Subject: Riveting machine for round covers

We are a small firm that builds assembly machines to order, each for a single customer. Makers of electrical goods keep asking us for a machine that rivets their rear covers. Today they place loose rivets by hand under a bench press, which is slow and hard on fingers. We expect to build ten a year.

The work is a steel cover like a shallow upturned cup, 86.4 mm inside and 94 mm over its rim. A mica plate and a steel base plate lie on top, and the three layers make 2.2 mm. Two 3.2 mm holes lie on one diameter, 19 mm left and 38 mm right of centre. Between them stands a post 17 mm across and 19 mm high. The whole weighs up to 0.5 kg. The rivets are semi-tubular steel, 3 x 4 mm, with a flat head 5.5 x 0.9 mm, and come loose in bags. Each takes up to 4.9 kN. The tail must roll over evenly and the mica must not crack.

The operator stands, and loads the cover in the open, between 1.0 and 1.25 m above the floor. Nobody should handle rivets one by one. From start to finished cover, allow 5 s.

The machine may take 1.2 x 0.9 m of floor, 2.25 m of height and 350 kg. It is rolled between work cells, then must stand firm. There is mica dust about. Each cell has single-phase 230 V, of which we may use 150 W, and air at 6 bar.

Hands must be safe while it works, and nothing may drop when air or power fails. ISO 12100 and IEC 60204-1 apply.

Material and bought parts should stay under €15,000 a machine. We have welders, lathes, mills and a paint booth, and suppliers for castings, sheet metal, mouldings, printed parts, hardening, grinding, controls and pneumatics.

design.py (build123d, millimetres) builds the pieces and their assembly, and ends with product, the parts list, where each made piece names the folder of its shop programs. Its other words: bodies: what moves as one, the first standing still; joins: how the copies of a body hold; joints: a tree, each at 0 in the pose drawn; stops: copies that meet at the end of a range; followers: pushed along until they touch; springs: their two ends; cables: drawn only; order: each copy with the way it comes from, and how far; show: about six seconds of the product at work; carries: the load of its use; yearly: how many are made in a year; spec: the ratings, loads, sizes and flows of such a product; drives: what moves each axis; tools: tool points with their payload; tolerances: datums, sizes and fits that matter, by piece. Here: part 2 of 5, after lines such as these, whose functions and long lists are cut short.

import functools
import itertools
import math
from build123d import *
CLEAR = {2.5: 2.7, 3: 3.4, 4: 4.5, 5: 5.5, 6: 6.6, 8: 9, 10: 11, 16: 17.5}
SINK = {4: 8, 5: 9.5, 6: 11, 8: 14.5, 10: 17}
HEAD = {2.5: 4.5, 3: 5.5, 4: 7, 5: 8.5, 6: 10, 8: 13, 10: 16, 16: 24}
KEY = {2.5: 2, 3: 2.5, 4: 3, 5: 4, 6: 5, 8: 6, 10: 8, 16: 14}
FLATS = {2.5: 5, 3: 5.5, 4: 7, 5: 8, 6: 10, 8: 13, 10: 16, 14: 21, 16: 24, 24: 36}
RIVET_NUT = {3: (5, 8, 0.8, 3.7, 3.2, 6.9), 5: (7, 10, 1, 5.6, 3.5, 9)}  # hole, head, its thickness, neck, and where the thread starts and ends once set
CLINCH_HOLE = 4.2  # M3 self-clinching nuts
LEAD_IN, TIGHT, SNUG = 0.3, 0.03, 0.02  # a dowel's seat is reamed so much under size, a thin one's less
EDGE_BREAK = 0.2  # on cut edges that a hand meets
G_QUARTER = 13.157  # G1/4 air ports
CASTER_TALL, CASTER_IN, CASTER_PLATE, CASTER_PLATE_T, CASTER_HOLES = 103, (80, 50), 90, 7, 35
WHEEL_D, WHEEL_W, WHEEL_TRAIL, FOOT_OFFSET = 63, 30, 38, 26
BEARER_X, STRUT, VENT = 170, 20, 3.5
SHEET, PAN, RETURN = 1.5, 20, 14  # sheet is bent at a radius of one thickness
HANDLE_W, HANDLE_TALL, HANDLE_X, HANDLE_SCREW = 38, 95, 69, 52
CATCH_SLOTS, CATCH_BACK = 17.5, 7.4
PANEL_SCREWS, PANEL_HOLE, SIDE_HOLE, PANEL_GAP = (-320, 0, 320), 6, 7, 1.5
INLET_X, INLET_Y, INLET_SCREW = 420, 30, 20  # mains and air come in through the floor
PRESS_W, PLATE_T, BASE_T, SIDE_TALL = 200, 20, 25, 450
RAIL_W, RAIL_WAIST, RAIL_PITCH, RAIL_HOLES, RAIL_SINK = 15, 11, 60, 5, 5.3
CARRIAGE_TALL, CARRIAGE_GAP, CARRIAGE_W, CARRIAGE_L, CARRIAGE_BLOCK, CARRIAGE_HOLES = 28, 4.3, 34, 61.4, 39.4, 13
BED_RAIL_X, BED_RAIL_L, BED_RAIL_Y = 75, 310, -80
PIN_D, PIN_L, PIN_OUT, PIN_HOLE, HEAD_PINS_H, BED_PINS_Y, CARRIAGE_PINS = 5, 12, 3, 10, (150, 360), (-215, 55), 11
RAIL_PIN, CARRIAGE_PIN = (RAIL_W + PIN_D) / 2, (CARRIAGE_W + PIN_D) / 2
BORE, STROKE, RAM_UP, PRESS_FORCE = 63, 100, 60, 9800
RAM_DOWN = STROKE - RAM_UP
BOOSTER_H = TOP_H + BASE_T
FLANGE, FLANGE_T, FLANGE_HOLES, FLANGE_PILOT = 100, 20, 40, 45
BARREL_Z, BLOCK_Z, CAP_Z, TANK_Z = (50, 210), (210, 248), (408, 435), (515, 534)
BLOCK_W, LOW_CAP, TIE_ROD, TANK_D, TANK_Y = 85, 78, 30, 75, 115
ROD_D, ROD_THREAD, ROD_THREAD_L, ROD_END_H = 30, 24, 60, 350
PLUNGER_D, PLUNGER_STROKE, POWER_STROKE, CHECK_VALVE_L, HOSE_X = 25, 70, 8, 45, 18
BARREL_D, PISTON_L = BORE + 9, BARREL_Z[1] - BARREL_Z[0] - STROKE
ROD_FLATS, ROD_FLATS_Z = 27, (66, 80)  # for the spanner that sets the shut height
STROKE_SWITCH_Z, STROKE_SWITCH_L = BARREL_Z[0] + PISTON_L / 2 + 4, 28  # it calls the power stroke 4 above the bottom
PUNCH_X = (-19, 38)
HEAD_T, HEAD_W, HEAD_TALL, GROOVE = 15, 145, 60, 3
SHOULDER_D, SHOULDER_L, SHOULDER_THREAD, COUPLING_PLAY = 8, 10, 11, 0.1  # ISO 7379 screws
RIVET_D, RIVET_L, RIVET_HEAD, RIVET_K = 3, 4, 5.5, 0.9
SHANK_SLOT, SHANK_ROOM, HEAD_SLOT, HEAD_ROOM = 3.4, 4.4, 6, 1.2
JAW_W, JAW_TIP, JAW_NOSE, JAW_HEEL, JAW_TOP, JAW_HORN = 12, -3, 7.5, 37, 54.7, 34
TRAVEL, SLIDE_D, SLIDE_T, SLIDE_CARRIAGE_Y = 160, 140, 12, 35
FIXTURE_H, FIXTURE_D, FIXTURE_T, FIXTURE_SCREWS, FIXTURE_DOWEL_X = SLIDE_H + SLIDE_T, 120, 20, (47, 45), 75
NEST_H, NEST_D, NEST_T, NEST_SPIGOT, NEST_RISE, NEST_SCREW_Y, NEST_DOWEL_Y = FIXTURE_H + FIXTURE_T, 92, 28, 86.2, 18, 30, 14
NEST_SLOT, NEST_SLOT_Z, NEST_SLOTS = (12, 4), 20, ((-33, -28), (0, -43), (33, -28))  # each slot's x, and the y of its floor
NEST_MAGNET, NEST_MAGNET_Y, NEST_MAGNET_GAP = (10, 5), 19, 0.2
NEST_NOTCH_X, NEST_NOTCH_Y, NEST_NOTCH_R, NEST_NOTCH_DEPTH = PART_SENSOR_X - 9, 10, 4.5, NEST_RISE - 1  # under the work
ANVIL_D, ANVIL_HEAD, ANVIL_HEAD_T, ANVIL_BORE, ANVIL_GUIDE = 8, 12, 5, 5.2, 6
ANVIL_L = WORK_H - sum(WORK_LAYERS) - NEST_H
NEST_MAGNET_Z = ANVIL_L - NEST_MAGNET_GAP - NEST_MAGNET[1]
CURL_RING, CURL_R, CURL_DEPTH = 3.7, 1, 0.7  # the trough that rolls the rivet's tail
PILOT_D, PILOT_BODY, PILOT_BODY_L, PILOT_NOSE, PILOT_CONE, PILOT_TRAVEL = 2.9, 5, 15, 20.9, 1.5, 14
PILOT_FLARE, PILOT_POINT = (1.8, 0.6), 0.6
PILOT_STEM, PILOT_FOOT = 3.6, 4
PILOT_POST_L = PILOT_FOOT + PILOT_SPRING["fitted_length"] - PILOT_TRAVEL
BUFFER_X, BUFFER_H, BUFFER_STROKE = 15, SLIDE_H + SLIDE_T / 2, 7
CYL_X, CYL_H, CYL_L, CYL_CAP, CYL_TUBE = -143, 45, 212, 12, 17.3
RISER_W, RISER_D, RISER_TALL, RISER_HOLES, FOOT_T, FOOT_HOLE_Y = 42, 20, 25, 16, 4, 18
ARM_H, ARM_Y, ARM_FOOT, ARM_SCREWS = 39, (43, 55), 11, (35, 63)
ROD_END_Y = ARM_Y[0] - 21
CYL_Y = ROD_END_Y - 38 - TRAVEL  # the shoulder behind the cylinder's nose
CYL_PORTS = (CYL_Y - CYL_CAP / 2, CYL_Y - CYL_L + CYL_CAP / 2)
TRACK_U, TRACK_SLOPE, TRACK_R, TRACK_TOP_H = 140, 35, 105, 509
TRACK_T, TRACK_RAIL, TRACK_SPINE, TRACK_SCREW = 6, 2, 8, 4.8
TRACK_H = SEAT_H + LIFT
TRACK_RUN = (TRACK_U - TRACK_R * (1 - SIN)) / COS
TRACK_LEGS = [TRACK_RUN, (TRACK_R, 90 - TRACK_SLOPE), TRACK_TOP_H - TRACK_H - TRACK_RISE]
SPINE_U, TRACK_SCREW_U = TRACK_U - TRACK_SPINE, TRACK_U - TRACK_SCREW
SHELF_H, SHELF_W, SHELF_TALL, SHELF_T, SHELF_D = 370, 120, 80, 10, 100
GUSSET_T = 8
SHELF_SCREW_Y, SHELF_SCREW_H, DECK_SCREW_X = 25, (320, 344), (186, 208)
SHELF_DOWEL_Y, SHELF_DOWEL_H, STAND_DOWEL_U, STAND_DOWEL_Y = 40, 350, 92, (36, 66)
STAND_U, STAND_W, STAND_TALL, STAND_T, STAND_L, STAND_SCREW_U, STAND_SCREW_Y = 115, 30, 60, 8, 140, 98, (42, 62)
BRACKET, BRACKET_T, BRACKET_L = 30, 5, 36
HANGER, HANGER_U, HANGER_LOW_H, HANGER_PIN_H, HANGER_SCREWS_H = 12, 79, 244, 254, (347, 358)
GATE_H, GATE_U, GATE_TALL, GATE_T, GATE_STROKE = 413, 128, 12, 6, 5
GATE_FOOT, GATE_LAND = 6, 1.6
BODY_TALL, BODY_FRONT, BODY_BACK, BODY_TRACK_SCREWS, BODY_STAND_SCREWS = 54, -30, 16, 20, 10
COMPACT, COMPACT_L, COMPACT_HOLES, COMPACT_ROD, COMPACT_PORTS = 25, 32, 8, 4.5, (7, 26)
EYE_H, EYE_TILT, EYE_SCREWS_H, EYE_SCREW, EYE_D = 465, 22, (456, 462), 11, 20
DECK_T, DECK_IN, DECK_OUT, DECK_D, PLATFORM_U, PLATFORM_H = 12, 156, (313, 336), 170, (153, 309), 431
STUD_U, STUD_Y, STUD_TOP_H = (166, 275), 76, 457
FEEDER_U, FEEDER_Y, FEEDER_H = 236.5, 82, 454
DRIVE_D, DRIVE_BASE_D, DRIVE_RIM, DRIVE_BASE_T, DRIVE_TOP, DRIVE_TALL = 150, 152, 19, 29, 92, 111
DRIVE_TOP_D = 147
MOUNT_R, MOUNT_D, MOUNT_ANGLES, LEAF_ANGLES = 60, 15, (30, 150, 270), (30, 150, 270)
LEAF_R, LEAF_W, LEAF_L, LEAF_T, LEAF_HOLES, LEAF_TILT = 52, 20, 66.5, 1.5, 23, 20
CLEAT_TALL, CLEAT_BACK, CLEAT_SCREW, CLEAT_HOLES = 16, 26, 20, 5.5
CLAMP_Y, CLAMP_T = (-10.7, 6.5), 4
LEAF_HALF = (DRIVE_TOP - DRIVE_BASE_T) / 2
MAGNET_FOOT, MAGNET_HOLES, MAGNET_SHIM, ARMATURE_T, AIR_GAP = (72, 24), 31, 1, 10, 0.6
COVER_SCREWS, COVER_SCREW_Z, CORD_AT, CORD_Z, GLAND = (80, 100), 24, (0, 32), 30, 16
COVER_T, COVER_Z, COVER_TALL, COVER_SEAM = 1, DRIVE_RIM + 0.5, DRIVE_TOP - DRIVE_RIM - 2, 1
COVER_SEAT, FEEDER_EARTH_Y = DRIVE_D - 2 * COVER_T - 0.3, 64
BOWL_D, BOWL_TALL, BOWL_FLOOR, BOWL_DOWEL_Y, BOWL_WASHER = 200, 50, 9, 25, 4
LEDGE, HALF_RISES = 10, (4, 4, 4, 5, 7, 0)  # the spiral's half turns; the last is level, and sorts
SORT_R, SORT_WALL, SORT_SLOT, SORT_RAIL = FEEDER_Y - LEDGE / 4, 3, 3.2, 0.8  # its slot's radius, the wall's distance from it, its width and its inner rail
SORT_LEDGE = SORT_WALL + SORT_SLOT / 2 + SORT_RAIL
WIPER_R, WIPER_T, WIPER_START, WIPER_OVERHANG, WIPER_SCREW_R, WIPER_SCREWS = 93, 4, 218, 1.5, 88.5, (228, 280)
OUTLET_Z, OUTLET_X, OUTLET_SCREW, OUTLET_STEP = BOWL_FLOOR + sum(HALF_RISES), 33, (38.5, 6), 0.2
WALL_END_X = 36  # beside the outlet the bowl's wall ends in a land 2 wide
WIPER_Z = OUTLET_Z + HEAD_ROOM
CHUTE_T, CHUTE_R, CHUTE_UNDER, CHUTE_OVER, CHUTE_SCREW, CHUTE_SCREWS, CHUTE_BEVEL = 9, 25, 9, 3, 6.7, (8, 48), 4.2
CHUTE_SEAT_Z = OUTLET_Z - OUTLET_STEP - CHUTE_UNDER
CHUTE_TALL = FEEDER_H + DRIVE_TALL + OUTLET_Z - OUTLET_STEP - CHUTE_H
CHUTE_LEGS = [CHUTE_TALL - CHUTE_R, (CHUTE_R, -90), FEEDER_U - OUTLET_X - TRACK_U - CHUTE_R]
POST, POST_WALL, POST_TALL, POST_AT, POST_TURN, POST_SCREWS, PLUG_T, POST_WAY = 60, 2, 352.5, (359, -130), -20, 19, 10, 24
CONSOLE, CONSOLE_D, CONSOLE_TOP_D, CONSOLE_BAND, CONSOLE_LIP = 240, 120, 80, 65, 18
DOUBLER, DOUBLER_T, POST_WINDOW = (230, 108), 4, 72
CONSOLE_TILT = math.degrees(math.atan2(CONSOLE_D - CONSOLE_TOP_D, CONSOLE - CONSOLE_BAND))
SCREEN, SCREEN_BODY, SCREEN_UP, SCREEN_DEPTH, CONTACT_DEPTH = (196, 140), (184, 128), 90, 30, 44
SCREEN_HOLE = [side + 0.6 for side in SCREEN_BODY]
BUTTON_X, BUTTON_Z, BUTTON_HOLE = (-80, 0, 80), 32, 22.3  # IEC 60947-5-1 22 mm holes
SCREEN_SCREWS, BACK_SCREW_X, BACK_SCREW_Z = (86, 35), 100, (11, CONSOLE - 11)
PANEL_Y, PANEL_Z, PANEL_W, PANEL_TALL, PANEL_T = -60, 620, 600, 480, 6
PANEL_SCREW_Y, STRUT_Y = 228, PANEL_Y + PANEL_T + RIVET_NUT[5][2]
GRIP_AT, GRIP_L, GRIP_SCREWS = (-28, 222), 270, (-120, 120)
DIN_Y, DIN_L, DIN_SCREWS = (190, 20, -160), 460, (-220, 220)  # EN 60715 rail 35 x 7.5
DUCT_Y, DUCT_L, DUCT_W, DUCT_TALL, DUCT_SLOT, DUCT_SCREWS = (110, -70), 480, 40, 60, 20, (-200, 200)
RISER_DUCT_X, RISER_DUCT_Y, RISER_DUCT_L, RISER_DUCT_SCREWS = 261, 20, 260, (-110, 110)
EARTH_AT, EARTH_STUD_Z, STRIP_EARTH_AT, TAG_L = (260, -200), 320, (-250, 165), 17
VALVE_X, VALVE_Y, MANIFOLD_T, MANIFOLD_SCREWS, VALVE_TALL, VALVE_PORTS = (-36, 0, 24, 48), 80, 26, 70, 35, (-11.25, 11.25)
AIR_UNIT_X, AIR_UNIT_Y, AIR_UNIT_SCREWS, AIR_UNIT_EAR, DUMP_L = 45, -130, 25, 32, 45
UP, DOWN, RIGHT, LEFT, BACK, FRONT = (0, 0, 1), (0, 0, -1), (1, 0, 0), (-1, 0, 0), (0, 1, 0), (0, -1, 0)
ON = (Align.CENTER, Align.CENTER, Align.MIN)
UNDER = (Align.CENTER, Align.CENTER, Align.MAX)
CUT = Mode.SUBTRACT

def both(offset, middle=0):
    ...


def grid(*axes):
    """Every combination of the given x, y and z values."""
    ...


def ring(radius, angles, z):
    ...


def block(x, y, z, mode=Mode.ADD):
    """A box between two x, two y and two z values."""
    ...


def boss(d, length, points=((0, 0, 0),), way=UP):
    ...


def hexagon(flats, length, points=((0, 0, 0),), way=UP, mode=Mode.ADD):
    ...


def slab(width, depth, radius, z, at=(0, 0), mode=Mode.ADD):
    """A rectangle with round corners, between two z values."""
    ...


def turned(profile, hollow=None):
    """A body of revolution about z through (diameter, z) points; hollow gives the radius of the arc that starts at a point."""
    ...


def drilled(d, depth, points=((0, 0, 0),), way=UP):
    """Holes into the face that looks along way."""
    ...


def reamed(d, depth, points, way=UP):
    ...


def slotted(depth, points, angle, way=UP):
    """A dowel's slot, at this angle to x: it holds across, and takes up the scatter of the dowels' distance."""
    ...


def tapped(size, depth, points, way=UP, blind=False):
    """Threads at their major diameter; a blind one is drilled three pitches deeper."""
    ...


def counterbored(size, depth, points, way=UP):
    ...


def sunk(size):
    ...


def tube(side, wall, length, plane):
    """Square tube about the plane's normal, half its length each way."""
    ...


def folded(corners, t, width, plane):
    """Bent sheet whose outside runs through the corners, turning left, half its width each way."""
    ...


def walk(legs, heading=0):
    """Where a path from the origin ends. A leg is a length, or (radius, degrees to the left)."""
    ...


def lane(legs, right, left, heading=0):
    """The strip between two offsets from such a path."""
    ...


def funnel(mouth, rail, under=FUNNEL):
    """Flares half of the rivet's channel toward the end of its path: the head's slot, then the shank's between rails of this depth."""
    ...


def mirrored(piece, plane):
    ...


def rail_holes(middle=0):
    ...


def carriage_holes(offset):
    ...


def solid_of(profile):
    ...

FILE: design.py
def make_slide_plate():
    with BuildPart() as plate:
        Box(PRESS_W, SLIDE_D, SLIDE_T, align=ON)
        counterbored(4, SLIDE_T, grid(carriage_holes(BED_RAIL_X), carriage_holes(SLIDE_CARRIAGE_Y), SLIDE_T))
        tapped(6, SLIDE_T, grid(both(FIXTURE_SCREWS[0]), both(FIXTURE_SCREWS[1]), SLIDE_T))
        reamed(5 - TIGHT, SLIDE_T, grid(both(FIXTURE_DOWEL_X), 0, SLIDE_T))
        reamed(PIN_D - TIGHT, SLIDE_T, grid(CARRIAGE_PIN - BED_RAIL_X, both(SLIDE_CARRIAGE_Y), SLIDE_T))
        tapped(5, 11, grid(-PRESS_W / 2, ARM_SCREWS, SLIDE_T / 2), LEFT, blind=True)
    return plate.part


def make_fixture_plate():
    with BuildPart() as plate:
        Box(PRESS_W, FIXTURE_D, FIXTURE_T, align=ON)
        counterbored(6, FIXTURE_T, grid(both(FIXTURE_SCREWS[0]), both(FIXTURE_SCREWS[1]), FIXTURE_T))
        reamed(5, FIXTURE_T, grid(both(FIXTURE_DOWEL_X), 0, FIXTURE_T))
        reamed(5 - TIGHT, FIXTURE_T, grid(0, both(NEST_DOWEL_Y), FIXTURE_T))
        tapped(6, FIXTURE_T, grid(0, both(NEST_SCREW_Y), FIXTURE_T))
        drilled(ANVIL_HEAD + 0.2, PILOT_FOOT, grid(PUNCH_X, 0, FIXTURE_T))
    return plate.part


NEST_PROFILE = [(NEST_D - 1, 0), (NEST_D, 0.5), (NEST_D, NEST_T), (NEST_SPIGOT, NEST_T), (NEST_SPIGOT, NEST_T + NEST_RISE - 0.5), (NEST_SPIGOT - 0.6, NEST_T + NEST_RISE)]
ANVIL_PROFILE = [(ANVIL_HEAD - 0.6, 0), (ANVIL_HEAD, 0.3), (ANVIL_HEAD, ANVIL_HEAD_T), (ANVIL_D - 0.02, ANVIL_HEAD_T), (ANVIL_D - 0.02, ANVIL_L - 0.5), (ANVIL_D - 1, ANVIL_L)]
PILOT_L = PILOT_BODY_L + PILOT_NOSE
PILOT_EDGE = (PILOT_D, PILOT_L - PILOT_CONE)
PILOT_PROFILE = [(PILOT_BODY, 0), (PILOT_BODY, PILOT_BODY_L), (PILOT_D, PILOT_BODY_L), PILOT_EDGE, (PILOT_FLARE[0], PILOT_EDGE[1] + PILOT_FLARE[1]), (PILOT_POINT, PILOT_L)]
NEST_MAGNETS = grid(sum(PUNCH_X) / 2, both(NEST_MAGNET_Y), NEST_MAGNET_Z)
NEST_NOTCHES = grid(both(NEST_NOTCH_X + NEST_D / 2), NEST_NOTCH_Y + NEST_D / 2)
PILOT_POST_PROFILE = [(ANVIL_HEAD, 0), (ANVIL_HEAD, PILOT_FOOT), (PILOT_STEM, PILOT_FOOT), (PILOT_STEM, PILOT_POST_L - 0.2), (PILOT_STEM - 0.4, PILOT_POST_L)]


def make_nest():
    """Its magnets keep the riveted work down against the pilots, and its spigot is taller than their travel.
    Two notches turn a bright, square face to the part sensors: the work, once loaded, covers them and ends the echo."""
    top = NEST_T + NEST_RISE
    with BuildPart() as nest:
        turned(solid_of(NEST_PROFILE))
        drilled(ANVIL_HEAD + 0.5, ANVIL_HEAD_T, grid(PUNCH_X, 0, 0), DOWN)
        reamed(ANVIL_D, top, grid(PUNCH_X, 0, ANVIL_HEAD_T), DOWN)
        reamed(5, 12, grid(0, both(NEST_DOWEL_Y), 0), DOWN)
        counterbored(6, top, grid(0, both(NEST_SCREW_Y), top))
        drilled(NEST_MAGNET[0] + 0.2, top - NEST_MAGNET_Z, NEST_MAGNETS, DOWN)
        with BuildSketch(*[Plane((x, y, NEST_SLOT_Z), RIGHT, FRONT) for x, y in NEST_SLOTS]):
            SlotOverall(*NEST_SLOT)
        extrude(amount=NEST_D / 2, mode=CUT)
        for middle in NEST_NOTCHES:
            slab(NEST_D, NEST_D, NEST_NOTCH_R, (top - NEST_NOTCH_DEPTH, top), middle, CUT)
    return nest.part


def make_anvil():
    """Its polished trough rolls the rivet's tail outward and back up onto the work."""
    shoulder = ANVIL_L - ANVIL_GUIDE
    with BuildPart() as anvil:
        turned([*ANVIL_PROFILE, (RIVET_D, ANVIL_L), (RIVET_D, shoulder), (ANVIL_BORE, shoulder), (ANVIL_BORE, 0)])
        with Locations((0, 0, ANVIL_L - CURL_DEPTH + CURL_R)):
            Torus(CURL_RING / 2, CURL_R, mode=CUT)
    return anvil.part


def make_pilot_pin():
    """It lines up the work, catches the rivet as the jaws let go, and at the bottom its hollow flank is the inner side of the anvil's trough."""
    with BuildPart() as pin:
        turned(solid_of(PILOT_PROFILE), {PILOT_EDGE: CURL_R})
    return pin.part


def make_pilot_post():
    """The anvil stands on its foot, and the pilot bottoms on its stem."""
    with BuildPart() as post:
        turned(solid_of(PILOT_POST_PROFILE))
    return post.part


def make_slide_arm():
    root = -PRESS_W / 2
    with BuildPart() as arm:
        block((root - ARM_FOOT, root), (ARM_SCREWS[0] - 6, SLIDE_D / 2), (0, HEAD_T))
        block((CYL_X - 9, root), ARM_Y, (0, HEAD_T))
        fillet(arm.edges().filter_by(Axis.Z).group_by(Axis.X)[1].sort_by(Axis.Y)[1:3], 3.2)
        tapped(6, ARM_Y[1] - ARM_Y[0], [(CYL_X, ARM_Y[0], CYL_H - ARM_H)], FRONT)
        drilled(CLEAR[5], ARM_FOOT, grid(root, ARM_SCREWS, BUFFER_H - ARM_H), RIGHT)
    return arm.part


def make_cylinder_block():
    with BuildPart() as riser:
        Box(RISER_W, RISER_D, RISER_TALL, align=ON)
        drilled(CLEAR[5], RISER_TALL, grid(both(RISER_HOLES), 0, RISER_TALL))
    return riser.part


# ---------------------------------------------------------------- shelves, tracks and escapements

def shelf(side):
    """Steel angle with its heel on the y axis, reaching toward +x. side: 0 left, 1 right."""
    hand = 2 * side - 1
    with BuildPart() as angle:
        block((0, SHELF_W), both(SHELF_D / 2), (-SHELF_T, 0))
        block((0, SHELF_T), both(SHELF_D / 2), (-SHELF_TALL, 0))
        drilled(CLEAR[6], SHELF_T, grid(SHELF_T, both(SHELF_SCREW_Y), [h - SHELF_H for h in SHELF_SCREW_H]), RIGHT)
        tapped(6, SHELF_T, grid([x - PRESS_W / 2 for x in DECK_SCREW_X], both(SHELF_SCREW_Y), 0))
        tapped(5, SHELF_T, grid(abs(PUNCH_X[side]) + STAND_SCREW_U - PRESS_W / 2, [hand * (y - FEEDER_Y) for y in STAND_SCREW_Y], 0))
        reamed(4, SHELF_T, grid(0, both(SHELF_DOWEL_Y), SHELF_DOWEL_H - SHELF_H), LEFT)
        reamed(3 - SNUG, 7, grid(abs(PUNCH_X[side]) + STAND_DOWEL_U - PRESS_W / 2, [hand * (y - FEEDER_Y) for y in STAND_DOWEL_Y], 0))
    return angle.part


def make_left_shelf():
    return shelf(0)


def make_right_shelf():
    return shelf(1)


def make_gusset():
    reach, drop = SHELF_W - SHELF_T - 4, SHELF_TALL - SHELF_T
    with BuildPart() as gusset:
        with BuildSketch():
            Polygon((0, -6), (0, -drop), (3, -drop), (reach, -2), (reach, 0), (6, 0), align=None)
        extrude(amount=GUSSET_T)
    return gusset.part


def deck(side):
    """The plate on a shelf: x as on the machine, y from the feeder's middle."""
    hand, punch = 2 * side - 1, abs(PUNCH_X[side])
    out, y, notch = DECK_OUT[side], DECK_D / 2, punch + PLATFORM_U[0]
    corners = [(DECK_IN, -35), (notch, -35), (notch, 8 - y), (notch + 8, -y), (out - 8, -y), (out, 8 - y), (out, y - 8), (out - 8, y), (DECK_IN, y)]
    with BuildPart() as plate:
        with BuildSketch():
            Polygon(*[(hand * a, b) for a, b in corners][::hand], align=None)
        extrude(amount=DECK_T)
        counterbored(6, DECK_T, grid([hand * x for x in DECK_SCREW_X], both(SHELF_SCREW_Y), DECK_T))
        tapped(8, DECK_T, grid([hand * (punch + u) for u in STUD_U], both(STUD_Y), DECK_T))
    return plate.part


def make_left_deck():
    return deck(0)


def make_right_deck():
    return deck(1)


def make_feeder_platform():
    """About the feeder's axis; turned over, it serves the left side."""
    with BuildPart() as plate:
        slab(PLATFORM_U[1] - PLATFORM_U[0], DECK_D, 2, (0, DECK_T), (sum(PLATFORM_U) / 2 - FEEDER_U, 0))
        drilled(CLEAR[8], DECK_T, grid([u - FEEDER_U for u in STUD_U], both(STUD_Y), DECK_T))
        counterbored(4, DECK_T, ring(MOUNT_R, MOUNT_ANGLES, 0), DOWN)
        drilled(SINK[4], sunk(4), ring(MOUNT_R, MOUNT_ANGLES, DECK_T))
        drilled(20, DECK_T, [(*CORD_AT, DECK_T)])
    return plate.part


STAND_SLOTS = grid(STAND_DOWEL_U - STAND_U, both(STAND_DOWEL_Y[1]), 0)


def make_escapement_stand():
    """Drilled at both ends, it serves either side. Its dowels keep the track's end in line with the jaws."""
    with BuildPart() as stand:
        block((-STAND_W, 0), both(STAND_L / 2), (0, STAND_T))
        block((-STAND_T, 0), both(STAND_L / 2), (0, STAND_TALL))
        drilled(CLEAR[5], STAND_T, grid(STAND_SCREW_U - STAND_U, [s * y for s in (-1, 1) for y in STAND_SCREW_Y], 0), DOWN)
        reamed(3, STAND_T, grid(STAND_DOWEL_U - STAND_U, both(STAND_DOWEL_Y[0]), 0), DOWN)
        slotted(STAND_T, STAND_SLOTS, 90, DOWN)
        drilled(CLEAR[5], STAND_T, grid(0, 0, both(BODY_STAND_SCREWS, GATE_H - SHELF_H)), RIGHT)
    return stand.part


def make_hanger_bracket():
    holes = both((STAND_SCREW_Y[1] - STAND_SCREW_Y[0]) / 2)
    with BuildPart() as bracket:
        block((0, BRACKET), both(BRACKET_L / 2), (-BRACKET_T, 0))
        block((0, BRACKET_T), both(BRACKET_L / 2), (-BRACKET, 0))
        tapped(5, BRACKET_T, grid(STAND_SCREW_U - STAND_U + STAND_W, holes, 0))
        tapped(4, BRACKET_T, grid(0, holes, [h - SHELF_H for h in HANGER_SCREWS_H]), LEFT)
    return bracket.part


def make_track_hanger():
    with BuildPart() as hanger:
        Box(HANGER, HANGER, SHELF_H - HANGER_LOW_H, align=UNDER)
        counterbored(4, HANGER, grid(-HANGER / 2, 0, [h - SHELF_H for h in HANGER_SCREWS_H]), LEFT)
        tapped(5, HANGER, [(0, HANGER / 2, HANGER_PIN_H - SHELF_H)], BACK)
    return hanger.part


def on_spine(*paths):
    return [tuple((walk(legs, TRACK_SLOPE) * Pos(0, TRACK_SCREW)).position)[:2] for legs in paths]


TRACK_BOLTS = on_spine([53], [TRACK_RUN, (TRACK_R, 38)], [*TRACK_LEGS, -8])
TRACK_DOWELS = on_spine([63], [*TRACK_LEGS, -18])
TRACK_SLOT_ANGLE = (Vector(TRACK_DOWELS[1]) - Vector(TRACK_DOWELS[0])).get_angle(Vector(RIGHT))
TRACK_FUNNEL = walk(TRACK_LEGS, TRACK_SLOPE)


@functools.cache
def track_body():
    """One side of the gravity track, from the seat of the raised jaws; z = 0 meets the other half."""
    ear = [(HANGER_U + HANGER / 2, 242), (HANGER_U + HANGER / 2, 263), (66, 263), (66, 239), (50, 228), (50, 218)]
    with BuildPart() as track:
        with BuildSketch():
            add(lane(TRACK_LEGS, -TRACK_RAIL, TRACK_SPINE, TRACK_SLOPE))
            Polygon(*[(u, h - TRACK_H) for u, h in ear], align=None)
            Rectangle(2 * JAW_HORN + 1, 200, mode=CUT)
        extrude(amount=TRACK_T, dir=DOWN)
        extrude(lane(TRACK_LEGS, -TRACK_RAIL - 1, 0.5, TRACK_SLOPE), amount=SHANK_SLOT / 2, dir=DOWN, mode=CUT)
        extrude(lane(TRACK_LEGS, 0, HEAD_ROOM, TRACK_SLOPE), amount=HEAD_SLOT / 2, dir=DOWN, mode=CUT)
        block((SPINE_U, TRACK_U - 1), (EYE_H + 2 - TRACK_H, EYE_H + 8 - TRACK_H), (-SHANK_SLOT / 2, 0), CUT)  # the sensor's window
        drilled(CLEAR[3], TRACK_T, [(*p, 0) for p in TRACK_BOLTS])
        drilled(CLEAR[3], TRACK_T, grid(TRACK_SCREW_U, [h - TRACK_H for h in both(BODY_TRACK_SCREWS, GATE_H) + EYE_SCREWS_H], 0))
        drilled(CLEAR[5], TRACK_T, [(HANGER_U, HANGER_PIN_H - TRACK_H, 0)])
    return track.part


def make_track_half():
    """Its funnel takes the chute's shake; the track sensor stops the feeder before the queue grows up to it."""
    with BuildPart() as track:
        add(track_body())
        funnel(TRACK_FUNNEL, TRACK_RAIL)
        reamed(3 - SNUG, TRACK_T, [(*p, 0) for p in TRACK_DOWELS])
    return track.part


def make_mirrored_track_half():
    """It slips onto the other half's dowels: a hole at the jaws' end, a slot at the funnel's."""
    with BuildPart() as track:
        add(track_body())
        funnel(TRACK_FUNNEL, TRACK_RAIL)
        reamed(3, TRACK_T, [(*TRACK_DOWELS[0], 0)])
        slotted(TRACK_T, [(*TRACK_DOWELS[1], 0)], TRACK_SLOT_ANGLE)
    return mirrored(track.part, Plane.XY)


def make_escapement_body():
    """About the gate's height. It carries the track on its lip and guides the gate in its slot."""
    with BuildPart() as body:
        block((STAND_U, SPINE_U - 0.2), (BODY_FRONT, BODY_BACK), both(BODY_TALL / 2))
        block((STAND_U, TRACK_U - 1), (TRACK_T, BODY_BACK), both(BODY_TALL / 2))
        with BuildSketch(Plane.YZ.offset(GATE_U - 4.5)):
            with Locations((BODY_FRONT, 0)):
                RectangleRounded(48, GATE_TALL + 0.1, 3.2)
        extrude(amount=10, mode=CUT)
        tapped(5, 10, grid(STAND_U, 0, both(BODY_STAND_SCREWS)), LEFT, blind=True)
        tapped(3, BODY_BACK - TRACK_T, grid(TRACK_SCREW_U, BODY_BACK, both(BODY_TRACK_SCREWS)), BACK)
        tapped(3, 9, grid(GATE_U - COMPACT_HOLES, BODY_FRONT, both(COMPACT_HOLES)), FRONT, blind=True)
    return body.part


def make_right_gate():
    """The shanks stand out of the track into a Z-shaped groove: a stroke drops the first rivet and holds the next."""
    face, foot = TRACK_U + TRACK_RAIL + 0.3, BODY_FRONT + COMPACT_ROD
    pocket = GATE_TALL / 2 - GATE_LAND - SHANK_SLOT / 2
    with BuildPart() as gate:
        block((GATE_U - 4.4, face + GATE_T), (foot, foot + GATE_FOOT), both(GATE_TALL / 2))
        block((face, face + GATE_T), (foot, 8), both(GATE_TALL / 2))
        fillet(gate.edges().filter_by(Axis.Z).group_by(Axis.X)[1].sort_by(Axis.Y)[0], 4.2)
        with BuildSketch(Plane.YZ.offset(face)):
            with Locations((-GATE_STROKE / 2, pocket)):
                SlotCenterToCenter(GATE_STROKE, SHANK_SLOT)
            with Locations((0, pocket + GATE_TALL / 2), (-GATE_STROKE, pocket - GATE_TALL / 2)):
                SlotCenterToCenter(GATE_TALL, SHANK_SLOT, rotation=90)
        extrude(amount=RIVET_L - TRACK_RAIL, mode=CUT)
        drilled(CLEAR[3], GATE_FOOT, [(GATE_U, foot, 0)], FRONT)
    return gate.part


def make_left_gate():
    return mirrored(make_right_gate(), Plane.XY)


EYE_SEAT = Pos(SPINE_U, 0, 0) * Rot(0, -EYE_TILT, 0)


def make_right_sensor_bracket():
    slope = math.tan(math.radians(EYE_TILT))
    with BuildPart() as bracket:
        with BuildSketch(Plane.XZ):
            with Locations((SPINE_U, 0)):
                Polygon((-18, -18 * slope), (-14, -16), (-6, -22), (21, 2), (18, 18 * slope), align=None)
        extrude(amount=EYE_D / 2, both=True)
        block((SPINE_U - 0.5, SPINE_U + 25), (-TRACK_T, EYE_D / 2), (-25, 25), CUT)
        tapped(3, EYE_D / 2 - TRACK_T, grid(TRACK_SCREW_U, -EYE_D / 2, [h - EYE_H for h in EYE_SCREWS_H]), FRONT)
        tapped(3, 6, [(EYE_SEAT * Pos(-EYE_SCREW, 0, 0)).position], Plane(EYE_SEAT).z_dir, blind=True)
    return bracket.part


def make_left_sensor_bracket():
    return mirrored(make_right_sensor_bracket(), Plane.XZ)


# ---------------------------------------------------------------- bowl feeders

BASE_PROFILE = [(DRIVE_BASE_D - 2, 0), (DRIVE_BASE_D, 1), (DRIVE_BASE_D, DRIVE_RIM - 0.3), (DRIVE_BASE_D - 0.6, DRIVE_RIM),
                (COVER_SEAT, DRIVE_RIM), (COVER_SEAT, DRIVE_BASE_T - 1), (COVER_SEAT - 2, DRIVE_BASE_T)]
TOP_PROFILE = [(DRIVE_TOP_D - 1, 0), (DRIVE_TOP_D, 0.5), (DRIVE_TOP_D, DRIVE_TALL - DRIVE_TOP)]
BOWL_PROFILE = [(BOWL_D - 4, 0), (BOWL_D, 2), (BOWL_D, BOWL_TALL - 0.5), (BOWL_D - 1, BOWL_TALL)]


def cleat_holes(z):
    """Both hands of the drive are tapped in every plate."""
    return [(Rot(0, 0, a) * Pos(p)).position for a in LEAF_ANGLES for p in grid(both(CLEAT_HOLES, LEAF_R), both(CLEAT_SCREW), z)]


def make_feeder_base():
    with BuildPart() as base:
        turned(solid_of(BASE_PROFILE))
        tapped(4, 11, cleat_holes(DRIVE_BASE_T) + grid(both(MAGNET_HOLES), 0, DRIVE_BASE_T) + [(0, FEEDER_EARTH_Y, DRIVE_BASE_T)], blind=True)
        tapped(4, 11.5, ring(MOUNT_R, MOUNT_ANGLES, 0), DOWN, blind=True)
        tapped(GLAND, 10, [(*CORD_AT, DRIVE_BASE_T)])  # M16 x 1.5
        drilled(GLAND - 1.5, DRIVE_BASE_T, [(*CORD_AT, DRIVE_BASE_T)])
        for x, y, z in ring(COVER_SEAT / 2, COVER_SCREWS, COVER_SCREW_Z):
            tapped(3, 6, [(x, y, z)], (x, y, 0), blind=True)
    return base.part


def make_feeder_top():
    top = TOP_PROFILE[-1][1]
    with BuildPart() as plate:
        turned(solid_of(TOP_PROFILE))
        tapped(8, top, [(0, 0, top)])
        tapped(4, 11, cleat_holes(0) + grid(both(MAGNET_HOLES), 0, 0), DOWN, blind=True)
        reamed(5 - TIGHT, top, grid(0, both(BOWL_DOWEL_Y), 0), DOWN)
    return plate.part


def make_spring_block():
    """Sawn at the leaf's slant. The leaf's middle is the origin, and it leans toward +y."""
    leaf = Rot(-LEAF_TILT, 0, 0) * Pos(0, LEAF_T / 2, -LEAF_HOLES)
    face = Plane(leaf.position, z_dir=Plane(leaf).y_dir)
    with BuildPart() as cleat:
        block(both(LEAF_W / 2), (-LEAF_HALF, CLEAT_BACK), (-LEAF_HALF, CLEAT_TALL - LEAF_HALF))
        split(bisect_by=face)
        tapped(5, 11, [face.origin], -face.z_dir, blind=True)
        drilled(CLEAR[4], CLEAT_TALL, grid(both(CLEAT_HOLES), CLEAT_SCREW, CLEAT_TALL - LEAF_HALF))
    return cleat.part


def make_leaf_spring():
    with BuildPart() as leaf:
        slab(LEAF_W, LEAF_L, 2, (0, LEAF_T))
        drilled(CLEAR[5], LEAF_T, grid(0, both(LEAF_HOLES), LEAF_T))
    return leaf.part


def make_leaf_clamp():
    """One edge ends the leaf's free length; the other lies along the drive's plate, which keeps it square."""
    with BuildPart() as clamp:
        slab(LEAF_W, CLAMP_Y[1] - CLAMP_Y[0], 1, (0, CLAMP_T), (0, sum(CLAMP_Y) / 2))
        drilled(CLEAR[5], CLAMP_T, way=DOWN)
    return clamp.part


def make_magnet_shim():
    """Cut from 0.8, 1 or 1.2 sheet, whichever brings the magnet's gap to size under a feeler gauge."""
    with BuildPart() as shim:
        slab(*MAGNET_FOOT, 3, (0, MAGNET_SHIM))
        drilled(CLEAR[4], MAGNET_SHIM, grid(both(MAGNET_HOLES), 0, MAGNET_SHIM))
    return shim.part

def make_feeder_cover():
    """Rolled, with its open seam at the back."""
    with BuildPart() as cover:
        with BuildSketch(Plane.XZ.rotated((0, 0, 90 + COVER_SEAM / 2))):
            with Locations((DRIVE_D / 2 - COVER_T, 0)):
                Rectangle(COVER_T, COVER_TALL, align=Align.MIN)
        revolve(axis=Axis.Z, revolution_arc=360 - COVER_SEAM)
        chamfer(cover.faces().filter_by(GeomType.CYLINDER).edges(), EDGE_BREAK)
        for x, y, z in ring(DRIVE_D / 2, COVER_SCREWS, COVER_SCREW_Z - COVER_Z):
            drilled(CLEAR[3], 2 * COVER_T, [(x, y, z)], (x, y, 0))
    return cover.part


def half_turns():
    """Each half turn of the spiral, from the floor up: its centre's y, its wall's radius, its start angle, height and rise."""
    last = FEEDER_Y + SORT_WALL
    walls = [last - SORT_LEDGE - k * LEDGE / 2 for k in reversed(range(len(HALF_RISES) - 1))] + [last - LEDGE / 2, last]
    return [((end - start) / 2 * (-1) ** k, (start + end) / 2, 180 * k - 90, BOWL_FLOOR + sum(HALF_RISES[:k]), rise)
            for k, (start, end, rise) in enumerate(zip(walls, walls[1:], HALF_RISES))]


SORTER = Pos(0, SORT_R - FEEDER_Y)  # the centre of the last half turn
WIPER_HOLES = [tuple((SORTER * Pos(p)).position)[:2] for p in ring(WIPER_SCREW_R, WIPER_SCREWS, 0)]


def sorting_lane(turn, right, left):
    """A strip along the slot's line, over so many degrees and on to the outlet."""
    return SORTER * Rot(0, 0, -turn) * Pos(0, -SORT_R) * lane([(SORT_R, turn), OUTLET_X + 1], right, left)


def bowl_floor():
    with BuildSketch() as floor:
        with BuildLine():
            for y, radius, start, *_ in half_turns()[:2]:
                CenterArc((0, y), radius - LEDGE, start, 180)
            y, radius = half_turns()[0][:2]
            Line((0, y - radius), (0, y - radius + LEDGE))
        make_face()
    return floor.sketch


def bowl_notch():
    """The chute's seat, open to the rim"""
    with BuildSketch() as notch:
        with Locations((OUTLET_X, CHUTE_T + 0.1 - FEEDER_Y)):
            RectangleRounded(BOWL_D / 2, BOWL_D / 4, CHUTE_BEVEL, align=(Align.MIN, Align.MAX))
    return notch.sketch


def wiper_seat(play):
    start = ring(BOWL_D, [WIPER_START], 0)[0][:2]
    with BuildSketch() as seat:
        Circle(WIPER_R)
        Polygon((0, 0), start, (OUTLET_X - 0.2, start[1]), *grid((OUTLET_X - 0.2, 0), SORT_LEDGE - SORT_R), align=None, mode=Mode.INTERSECT)
        fillet(seat.vertices().sort_by(Axis.X)[0], 4)
        if play:
            offset(amount=play, kind=Kind.INTERSECTION)
    return SORTER * seat.sketch


@functools.cache
def make_left_bowl():
    """Rivets climb anticlockwise onto a ledge one head wide. Those that drop shank first into its slot pass under the wiper, and leave toward +x."""
    with BuildPart() as bowl:
        turned(solid_of(BOWL_PROFILE))
        for y, radius, start, z, rise in half_turns()[:-1]:
            foot = Pos(0, y, z) * Rot(0, 0, start)
            with BuildSketch(foot * Plane.XZ.location):
                with Locations((radius, 0)):
                    Rectangle(LEDGE + 1, BOWL_TALL, align=(Align.MAX, Align.MIN))
            sweep(path=foot * Edge.make_helix(2 * rise, rise, radius - LEDGE / 2), is_frenet=True, mode=CUT)
        extrude(Pos(0, 0, BOWL_FLOOR) * bowl_floor(), amount=BOWL_TALL, dir=UP, mode=CUT)
        extrude(Pos(0, 0, OUTLET_Z) * sorting_lane(180, -SORT_WALL, CHUTE_T + 0.1), amount=BOWL_TALL, dir=UP, mode=CUT)
        block((OUTLET_X, OUTLET_X + 5), (-FEEDER_Y, CHUTE_T + 0.1 - FEEDER_Y), (OUTLET_Z, BOWL_TALL), CUT)
        block((0, WALL_END_X), (-FEEDER_Y, 0), (OUTLET_Z, BOWL_TALL), CUT)
        with BuildSketch(Plane.XY.offset(OUTLET_Z - SHANK_ROOM)):
            add(sorting_lane(90, *both(SORT_SLOT / 2)))
            with Locations(SORTER * Pos(-SORT_R, 0)):
                Circle(SORT_SLOT / 2)
        extrude(amount=BOWL_TALL, dir=UP, mode=CUT)
        extrude(Pos(0, 0, WIPER_Z) * wiper_seat(0.3), amount=BOWL_TALL, dir=UP, mode=CUT)
        extrude(Pos(0, 0, CHUTE_SEAT_Z) * bowl_notch(), amount=BOWL_TALL, dir=UP, mode=CUT)
        tapped(3, 10, grid(OUTLET_SCREW[0], both(OUTLET_SCREW[1], -FEEDER_Y), CHUTE_SEAT_Z) + [(*p, WIPER_Z) for p in WIPER_HOLES], blind=True)
        reamed(5, BOWL_FLOOR, grid(0, both(BOWL_DOWEL_Y), 0), DOWN)
        drilled(CLEAR[8], BOWL_FLOOR, way=DOWN)
    return bowl.part


def make_right_bowl():
    return mirrored(make_left_bowl(), Plane.YZ)


def make_bowl_wiper():
    """Its edge crosses the ledge at 6 degrees, just over a hanging head, and tips all that stands higher onto the turn below. Turned over, it serves the right bowl."""
    behind, beyond = SORT_R + SORT_WALL + 0.5, SORT_R + SORT_WALL - SORT_LEDGE - WIPER_OVERHANG
    edge = [ring(behind + (beyond - behind) * k, [WIPER_START + (270 - WIPER_START) * k], 0)[0] for k in (0, 0.5, 1)]
    with BuildPart() as wiper:
        extrude(wiper_seat(0), amount=WIPER_T, dir=UP)
        with BuildSketch(SORTER):
            with BuildLine():
                ThreePointArc(*edge)
                Polyline(edge[-1], (BOWL_D / 2, -beyond), (BOWL_D / 2, LEDGE), (edge[0][0], LEDGE), edge[0])
            make_face()
        extrude(amount=WIPER_T, dir=UP, mode=CUT)
        drilled(CLEAR[3], WIPER_T, [(*p, WIPER_T) for p in WIPER_HOLES])
    return wiper.part


CHUTE_FUNNEL = walk(CHUTE_LEGS, 90)
CHUTE_DOWELS = [(CHUTE_SCREW, 16), (44, CHUTE_TALL - CHUTE_SCREW)]


@functools.cache
def chute_body():
    """From the top of the track up to the bowl; z = 0 meets the other half."""
    with BuildPart() as chute:
        extrude(lane(CHUTE_LEGS, -CHUTE_UNDER, CHUTE_OVER, 90), amount=CHUTE_T, dir=DOWN)
        extrude(lane(CHUTE_LEGS, -SHANK_ROOM, 0.5, 90), amount=SHANK_SLOT / 2, dir=DOWN, mode=CUT)
        extrude(lane(CHUTE_LEGS, 0, HEAD_ROOM, 90), amount=HEAD_SLOT / 2, dir=DOWN, mode=CUT)
        chamfer(chute.edges().group_by(Axis.Z)[0].sort_by(Axis.X)[-1], CHUTE_BEVEL)  # clears the corner of its seat
        drilled(CLEAR[2.5], CHUTE_T, grid(CHUTE_SCREW, CHUTE_SCREWS, 0))
        drilled(CLEAR[3], CHUTE_UNDER + CHUTE_OVER, [(FEEDER_U - TRACK_U - OUTLET_SCREW[0], CHUTE_TALL + CHUTE_OVER, -OUTLET_SCREW[1])], BACK)
    return chute.part


def make_chute_half(dowel_hole=2.5 - SNUG):
    with BuildPart() as chute:
        add(chute_body())
        funnel(CHUTE_FUNNEL, SHANK_ROOM, under=0)
        reamed(dowel_hole, CHUTE_T, [(*p, 0) for p in CHUTE_DOWELS])
    return chute.part


def make_mirrored_chute_half():
    return mirrored(make_chute_half(2.5), Plane.XY)


# ---------------------------------------------------------------- screen and control plate

CONSOLE_BACK = CONSOLE_D / 2 - SHEET
CONSOLE_CORNERS = [(CONSOLE_BACK, CONSOLE - CONSOLE_LIP), (CONSOLE_BACK, CONSOLE), (CONSOLE_D / 2 - CONSOLE_TOP_D, CONSOLE),
                   (-CONSOLE_D / 2, CONSOLE_BAND), (-CONSOLE_D / 2, 0), (CONSOLE_BACK, 0), (CONSOLE_BACK, CONSOLE_LIP)]
SCREEN_SEAT = Pos(0, -CONSOLE_D / 2, CONSOLE_BAND) * Rot(90 - CONSOLE_TILT, 0, 0) * Pos(0, SCREEN_UP, 0)


def make_screen_post():
    with BuildPart() as post:
        tube(POST, POST_WALL, POST_TALL, Plane.XY.offset(POST_TALL / 2))
    return post.part


def make_post_plug():
    with BuildPart() as plug:
        slab(POST - 2 * POST_WALL - 0.3, POST - 2 * POST_WALL - 0.3, 2, (0, PLUG_T))
        drilled(POST_WAY, PLUG_T, way=DOWN)
        tapped(6, PLUG_T, grid(both(POST_SCREWS), both(POST_SCREWS), PLUG_T))
    return plug.part


def make_screen_housing():
    with BuildPart() as housing:
        folded(CONSOLE_CORNERS, SHEET, CONSOLE - 2 * SHEET, Plane.YZ)
        with Locations(SCREEN_SEAT):
            Box(*SCREEN_HOLE, 4 * SHEET, mode=CUT)
        drilled(BUTTON_HOLE, SHEET, grid(BUTTON_X, -CONSOLE_D / 2, BUTTON_Z), FRONT)
        slab(POST_WINDOW, POST_WINDOW, 4, (0, SHEET), mode=CUT)
        drilled(CLINCH_HOLE, SHEET, grid(both(BACK_SCREW_X), CONSOLE_BACK, BACK_SCREW_Z), BACK)
    return housing.part


def make_housing_doubler():
    """The post is welded to it through the housing's window: it takes a push on the screen out to the walls."""
    with BuildPart() as doubler:
        slab(*DOUBLER, 3, (0, DOUBLER_T))
        drilled(POST_WAY, DOUBLER_T, way=DOWN)
    return doubler.part


def make_housing_side():
    with BuildPart() as side:
        with BuildSketch() as outline:
            Polygon(*CONSOLE_CORNERS[1:-1], align=None)
            fillet(outline.vertices(), 2 * SHEET)
        extrude(amount=SHEET)
        chamfer(side.edges().filter_by(Plane.XY), EDGE_BREAK)
    return side.part


def make_housing_back():
    with BuildPart() as back:
        slab(CONSOLE, CONSOLE, 2, (0, SHEET), (0, CONSOLE / 2))
        drilled(CLEAR[3], SHEET, grid(both(BACK_SCREW_X), BACK_SCREW_Z, SHEET))
    return back.part


PANEL_TAPS = (grid(DIN_SCREWS, DIN_Y) + grid(DUCT_SCREWS, DUCT_Y) + grid(both(RISER_DUCT_X), [RISER_DUCT_Y + y for y in RISER_DUCT_SCREWS])
              + grid(both(MANIFOLD_SCREWS), VALVE_Y) + grid(both(AIR_UNIT_SCREWS, -AIR_UNIT_X), AIR_UNIT_Y + AIR_UNIT_EAR) + [EARTH_AT, STRIP_EARTH_AT]
              + grid([GRIP_AT[0] + x for x in GRIP_SCREWS], GRIP_AT[1]))


def make_control_plate():
    with BuildPart() as plate:
        slab(PANEL_W, PANEL_TALL, 5, (-PANEL_T, 0))
        drilled(PANEL_HOLE, PANEL_T, grid(both(BEARER_X), both(PANEL_SCREW_Y), 0))
        tapped(4, PANEL_T, [(*p, 0) for p in PANEL_TAPS])
    return plate.part


# ---------------------------------------------------------------- bought: fasteners

@functools.cache
def cap_screw(size, length):
    with BuildPart() as screw:
        turned(solid_of([(size - 0.7, -length), (size, 0.35 - length), (size, 0), (HEAD[size], 0), (HEAD[size], 0.9 * size), (HEAD[size] - 0.2 * size, size)]))
        hexagon(KEY[size], 0.55 * size, [(0, 0, size)], DOWN, CUT)
    return screw.part


@functools.cache
def button_screw(size, length):
    head, tall = {3: 5.7, 4: 7.6, 5: 9.5, 6: 10.5, 8: 14}[size], 0.55 * size
    with BuildPart() as screw:
        turned(solid_of([(size - 0.7, -length), (size, 0.35 - length), (size, 0), (head, 0), (head, 0.2 * tall), (0.8 * head, 0.7 * tall), (0.5 * head, tall)]))
        hexagon(0.62 * size, 0.6 * tall, [(0, 0, tall)], DOWN, CUT)
    return screw.part


@functools.cache
def nut(size, tall):
    with BuildPart() as hexagon_nut:
        hexagon(FLATS[size], tall)
        drilled(size, tall, way=DOWN)
    return hexagon_nut.part


@functools.cache
def dowel(d, length):
    with BuildPart() as pin:
        boss(d, length)
        chamfer(pin.edges().filter_by(GeomType.CIRCLE), 0.1 * d)
    return pin.part


@functools.cache
def stud(size, length, key=0):
    """Threaded rod, or a set screw if it has a socket."""
    with BuildPart() as rod:
        boss(size, length, way=DOWN)
        chamfer(rod.edges().filter_by(GeomType.CIRCLE), 0.6)
        if key:
            hexagon(key, key, way=DOWN, mode=CUT)
    return rod.part


def set_screw(size, length):
    return stud(size, length, size / 2)


def make_shoulder_screw():
    with BuildPart() as screw:
        turned(solid_of([(5, -SHOULDER_THREAD), (6, 0.5 - SHOULDER_THREAD), (6, 0), (SHOULDER_D, 0), (SHOULDER_D, SHOULDER_L), (13, SHOULDER_L), (13, SHOULDER_L + 5.5)]))
        hexagon(4, 3.3, [(0, 0, SHOULDER_L + 5.5)], DOWN, CUT)
    return screw.part


def make_nest_magnet():
    with BuildPart() as magnet:
        boss(*NEST_MAGNET)
    return magnet.part


@functools.cache
def sleeve(bore, outside, length):
    with BuildPart() as bush:
        boss(outside, length)
        drilled(bore, length, way=DOWN)
    return bush.part


def rivet_nut(size):
    hole, head, head_t, neck, start, end = RIVET_NUT[size]
    with BuildPart() as insert:
        turned([(size, -end), (hole - 0.6, -end), (hole, 0.4 - end), (hole, 0), (head, 0), (head, head_t), (neck, head_t), (neck, -start), (size, -start)])
    return insert.part


def make_clinch_nut():
    with BuildPart() as insert:
        turned([(3, -0.9), (CLINCH_HOLE, -0.9), (CLINCH_HOLE, 0), (6.3, 0), (6.3, 1.5), (3, 1.5)])
    return insert.part


STUD_FLANGE, TAG_T = 1.2, 0.8


def make_earth_stud():
    with BuildPart() as pin:
        turned(solid_of([(5.5, 0), (5.5, STUD_FLANGE), (4, STUD_FLANGE), (4, 9.6), (3.2, 10)]))
    return pin.part


# ---------------------------------------------------------------- bought: cabinet fittings

def make_caster_top():
    under = CASTER_TALL - CASTER_PLATE_T
    with BuildPart() as top:
        slab(CASTER_PLATE, CASTER_PLATE, 6, (under, CASTER_TALL))
        turned(solid_of([(28, 76), (28, 80), (20, 80), (20, under)]))
        drilled(CLEAR[8], CASTER_PLATE_T, grid(both(CASTER_HOLES), both(CASTER_HOLES), CASTER_TALL))
    return top.part


def make_caster_body():
    """The fork, with the levelling foot wound up by its thumb wheel."""
    under, axle, foot = CASTER_TALL - CASTER_PLATE_T, (-WHEEL_TRAIL, WHEEL_D / 2), (0, FOOT_OFFSET)
    with BuildPart() as body:
        with BuildSketch(Plane.YZ) as cheek:
            Polygon((-54, 15), (-22, 15), (-8, 30), (-8, 66), (-40, 66), (-54, 36), align=None)
            fillet(cheek.vertices(), 5)
        extrude(amount=33, both=True)
        turned(solid_of([(42, 63), (42, 87), (52, 87), (52, under)]))
        for d, low, high in ((60, 12, 19), (84, 19, 46), (24, 46, 66), (62, 48, 62)):
            boss(d, high - low, [(*foot, low)])
        with Locations((*foot, 48)):
            with PolarLocations(31, 7, 0, 210):
                Cylinder(3, 14, align=ON, mode=CUT)
        block(both(15), (0, 64), (64, 78))
        block(both(15), (59, 64), (44, 78))
        drilled(WHEEL_D + 3, WHEEL_W + 0.4, [(WHEEL_W / 2 + 0.2, *axle)], RIGHT)
        boss(10, 68, [(-34, *axle)], RIGHT)
        drilled(20.1, under - 80, [(0, 0, under)])
        drilled(28.4, 4.3, [(0, 0, 80.1)])
    return body.part


def make_caster_wheel():
    with BuildPart() as wheel:
        Cylinder(WHEEL_D / 2, WHEEL_W)
        fillet(wheel.edges().filter_by(GeomType.CIRCLE), 4)
        Hole(10.1 / 2)
    return wheel.part


def make_door_handle():
    with BuildPart() as handle:
        slab(HANDLE_W - 0.4, HANDLE_TALL - 0.4, 1, (0, 18))
        slab(HANDLE_W + 6, 2 * HANDLE_SCREW + 10, 3, (SHEET, 7))
        slab(HANDLE_W - 4, HANDLE_TALL - 4, 2, (0, 16), mode=CUT)
        block((HANDLE_W / 2 - 11, HANDLE_W / 2 - 1), both(HANDLE_TALL / 2 - 1), (0, 2))
        tapped(3, 7 - SHEET, grid(0, both(HANDLE_SCREW), 7))
    return handle.part


def make_door_catch():
    with BuildPart() as catch:
        slab(46, 13.2, 3, (0, 3), (0, CATCH_BACK))
        block(both(12), (0.8, 14), (0, 13))
        block(both(10), (0, 1), (2, 11))
        drilled(3.5, 3, grid(both(CATCH_SLOTS), CATCH_BACK, 3))
    return catch.part


def make_mains_inlet():
    with BuildPart() as inlet:
        slab(23, 50, 6, (0, 3))
        slab(19.4, 27.4, 2, (-22, 0))
        slab(16, 24, 2, (-14, 3), mode=CUT)
        for x, y in ((-2, -7), (2, 0), (-2, 7)):
            block(both(2, x), both(1, y), (-15, 0))
        drilled(CLEAR[3], 3, grid(0, both(INLET_SCREW), 3))
    return inlet.part


def make_inlet_boot():
    """It covers the inlet's tags, which stay live when the main switch is off."""
    with BuildPart() as boot:
        slab(23, 31, 3, (-46, -SHEET))
        slab(18.2, 25.8, 2, (-44, -SHEET), mode=CUT)  # stretched over the inlet
        slab(9, 19, 3, (-46, -44), mode=CUT)
    return boot.part


def make_air_inlet():
    with BuildPart() as union:
        hexagon(19, 14)
        boss(16, 20, way=DOWN)
        drilled(8.2, 34, [(0, 0, 14)])
    return union.part


# ---------------------------------------------------------------- bought: guides and drives

def rail_bar(length, play, mode=Mode.ADD):
    w, waist, h = RAIL_W / 2 + play, RAIL_WAIST / 2 + play, RAIL_W
    half = [(w, -play), (w, 0.45 * h), (waist, 0.58 * h), (waist, 0.68 * h), (w, 0.8 * h), (w, 0.95 * h + play), (w - 0.05 * h, h + play)]
    with BuildSketch(Plane.YZ) as section:
        Polygon(*half, *[(-y, z) for y, z in half[::-1]], align=None)
    extrude(section.sketch, amount=length / 2, both=True, mode=mode)


def profile_rail(length):
    with BuildPart() as rail:
        rail_bar(length, 0)
        drilled(CLEAR[4], RAIL_W, grid(rail_holes(), 0, RAIL_W))
        drilled(7.5, RAIL_SINK, grid(rail_holes(), 0, RAIL_W))
    return rail.part


def make_carriage():
    with BuildPart() as carriage:
        block(both(CARRIAGE_BLOCK / 2), both(CARRIAGE_W / 2), (CARRIAGE_GAP, CARRIAGE_TALL))
        block(both(CARRIAGE_L / 2), both(CARRIAGE_W / 2 - 0.5), (CARRIAGE_GAP, CARRIAGE_TALL - 1.2))  # end caps and wipers
        rail_bar(CARRIAGE_L, 0.05, CUT)
        tapped(4, 5, grid(both(CARRIAGE_HOLES), both(CARRIAGE_HOLES), CARRIAGE_TALL))
    return carriage.part


# Ports: approach, return, power stroke, its return
BOOSTER_PORTS = [(0, TANK_Y + LOW_CAP / 2, sum(TANK_Z) / 2), (14, LOW_CAP / 2, 35), (HOSE_X, BLOCK_W / 2, sum(CAP_Z) / 2), (-16, TANK_Y + BLOCK_W / 2, sum(BLOCK_Z) / 2)]
BIG_ELBOW, SMALL_ELBOW = (G_QUARTER, 16, 15, 15.5, 23.5, 8), (5, 8, 10.5, 12, 18.5, 4)
BIG_FITTING, SMALL_FITTING, REDUCER_L, SIDE_PORT = 21, 12, 40, (16, 0, 11)


def make_booster_body():
    """Flange and tie rods, the intensifier over the working cylinder, and the oil reservoir behind it."""
    tank, middle = (0, TANK_Y), sum(BLOCK_Z) / 2
    with BuildPart() as body:
        slab(FLANGE, FLANGE, 4, (0, FLANGE_T))
        turned(solid_of([(FLANGE_PILOT - 2, -6), (FLANGE_PILOT - 0.1, -5), (FLANGE_PILOT - 0.1, 0)]))
        slab(LOW_CAP, LOW_CAP, 9, (FLANGE_T, BARREL_Z[0]))
        slab(BLOCK_W, BLOCK_W + TANK_Y, 6, BLOCK_Z, (0, TANK_Y / 2))
        slab(BLOCK_W, BLOCK_W, 5, CAP_Z)
        boss(10, CAP_Z[1] + 19 - BARREL_Z[0], grid(both(TIE_ROD), both(TIE_ROD), BARREL_Z[0]))
        hexagon(14, 8, grid(both(TIE_ROD), both(TIE_ROD), CAP_Z[1]))
        boss(BORE + 7, CAP_Z[0] - BLOCK_Z[1], [(0, 0, BLOCK_Z[1])])
        boss(TANK_D, TANK_Z[0] - BLOCK_Z[1], [(*tank, BLOCK_Z[1])])
        boss(LOW_CAP, TANK_Z[1] - TANK_Z[0], [(*tank, TANK_Z[0])])
        chamfer(body.edges().sort_by(Axis.Z)[-1], 2.5)
        hexagon(22, 8, [(*tank, TANK_Z[1])])  # filler plug
        boss(14, 12, [(0, -BLOCK_W / 2, middle)], FRONT)
        boss(62, 26, [(0, -BLOCK_W / 2 - 10, middle)], FRONT)  # oil gauge
        drilled(55, 2, [(0, -BLOCK_W / 2 - 36, middle)], FRONT)
        drilled(BORE, CAP_Z[0] - BLOCK_Z[1], [(0, 0, CAP_Z[0])])  # air and oil rooms
        drilled(TANK_D - 7, TANK_Z[0] - BLOCK_Z[1], [(*tank, TANK_Z[0])])
        drilled(PLUNGER_D + 0.1, BLOCK_Z[1] - BLOCK_Z[0], [(0, 0, BLOCK_Z[1])])
        drilled(14, BLOCK_Z[1] - middle + 7, [(*tank, BLOCK_Z[1])])
        drilled(10, TANK_Y, [(*tank, middle)], BACK)
        drilled(12, BLOCK_Z[1] - BLOCK_Z[0], [(HOSE_X, BLOCK_W / 2 + BIG_ELBOW[3], BLOCK_Z[1])])
        drilled(ROD_D + 0.1, BARREL_Z[0] + 6, [(0, 0, BARREL_Z[0])])
        tapped(10, 18, grid(both(FLANGE_HOLES), both(FLANGE_HOLES), 0), DOWN)
        tapped(G_QUARTER, 10, BOOSTER_PORTS, BACK)
    return body.part


def make_booster_plunger():
    """The intensifier's piston, at rest: 63 over 25 squared raises 0.6 MPa to 3.8"""
    with BuildPart() as plunger:
        turned(solid_of([(PLUNGER_D - 4, BLOCK_Z[1] - 12), (PLUNGER_D, BLOCK_Z[1] - 9), (PLUNGER_D, CAP_Z[0] - 24), (BORE - 0.1, CAP_Z[0] - 24), (BORE - 0.1, CAP_Z[0])]))
    return plunger.part


def make_booster_rod():
    low = BOOSTER_H + BARREL_Z[0] + RAM_DOWN - ROD_END_H
    high = low + PISTON_L
    with BuildPart() as rod:
        turned(solid_of([(ROD_THREAD - 3, 0), (ROD_THREAD, 1.5), (ROD_THREAD, ROD_THREAD_L), (ROD_D, ROD_THREAD_L + 3), (ROD_D, low), (BORE - 0.1, low), (BORE - 0.1, high)]))
        for side in (-1, 1):
            block(both(ROD_D), (side * ROD_FLATS / 2, side * ROD_D), ROD_FLATS_Z, CUT)
    return rod.part


def make_stroke_switch():
    """Clamped to a tie rod, along which it is set, it reads the magnet in the working piston."""
    with BuildPart() as switch:
        block((14, 22), (27, 40), both(STROKE_SWITCH_L / 2))
        block((22, TIE_ROD + 3), (24, TIE_ROD + 8), both(6))
        drilled(BARREL_D, STROKE_SWITCH_L, [(0, 0, STROKE_SWITCH_L / 2)])
        drilled(10, STROKE_SWITCH_L, [(TIE_ROD, TIE_ROD, STROKE_SWITCH_L / 2)])
    return switch.part


def make_slide_cylinder():
    """ISO 6432, 16 bore. The nose's shoulder is the origin, and the ports face +y."""
    with BuildPart() as body:
        turned(solid_of([(16, -CYL_L - 15), (16, -CYL_L), (20, -CYL_L), (20, CYL_CAP - CYL_L), (CYL_TUBE, CYL_CAP - CYL_L), (CYL_TUBE, -CYL_CAP), (20, -CYL_CAP), (20, 0), (16, 0), (16, 17)]))
        drilled(16, CYL_L - 2 * CYL_CAP, [(0, 0, -CYL_CAP)])
        drilled(6.1, 17 + CYL_CAP, [(0, 0, 17)])
        tapped(5, 5, grid(0, 10, [y - CYL_Y for y in CYL_PORTS]), BACK)
    return body.part


def make_slide_rod():
    low, high, end = CYL_CAP - CYL_L + TRAVEL, -CYL_CAP - 0.5, ROD_END_Y - CYL_Y
    with BuildPart() as rod:
        turned(solid_of([(15.9, low), (15.9, high), (6, high), (6, end - 0.6), (4.8, end)]))
    return rod.part


def make_cylinder_foot():
    low = RISER_TALL - CYL_H
    with BuildPart() as foot:
        with BuildSketch():
            Circle(13)
            Polygon((low, -RISER_W / 2), (low + 8, -RISER_W / 2), (5, -11), (5, 11), (low + 8, RISER_W / 2), (low, RISER_W / 2), align=None)
            Circle(8.1, mode=CUT)
        extrude(amount=FOOT_T)
        block((low, low + FOOT_T), both(RISER_W / 2), (0, FOOT_HOLE_Y + 7))
        drilled(CLEAR[5], FOOT_T, grid(low, both(RISER_HOLES), FOOT_HOLE_Y), LEFT)
    return foot.part


def make_floating_joint():
    with BuildPart() as joint:
        turned(solid_of([(5, -11), (6, -10.5), (6, 0), (16, 0), (16, 17), (12, 20)]))
        hexagon(10, 10, [(0, 0, 20)])
        tapped(6, 10, [(0, 0, 30)])
    return joint.part
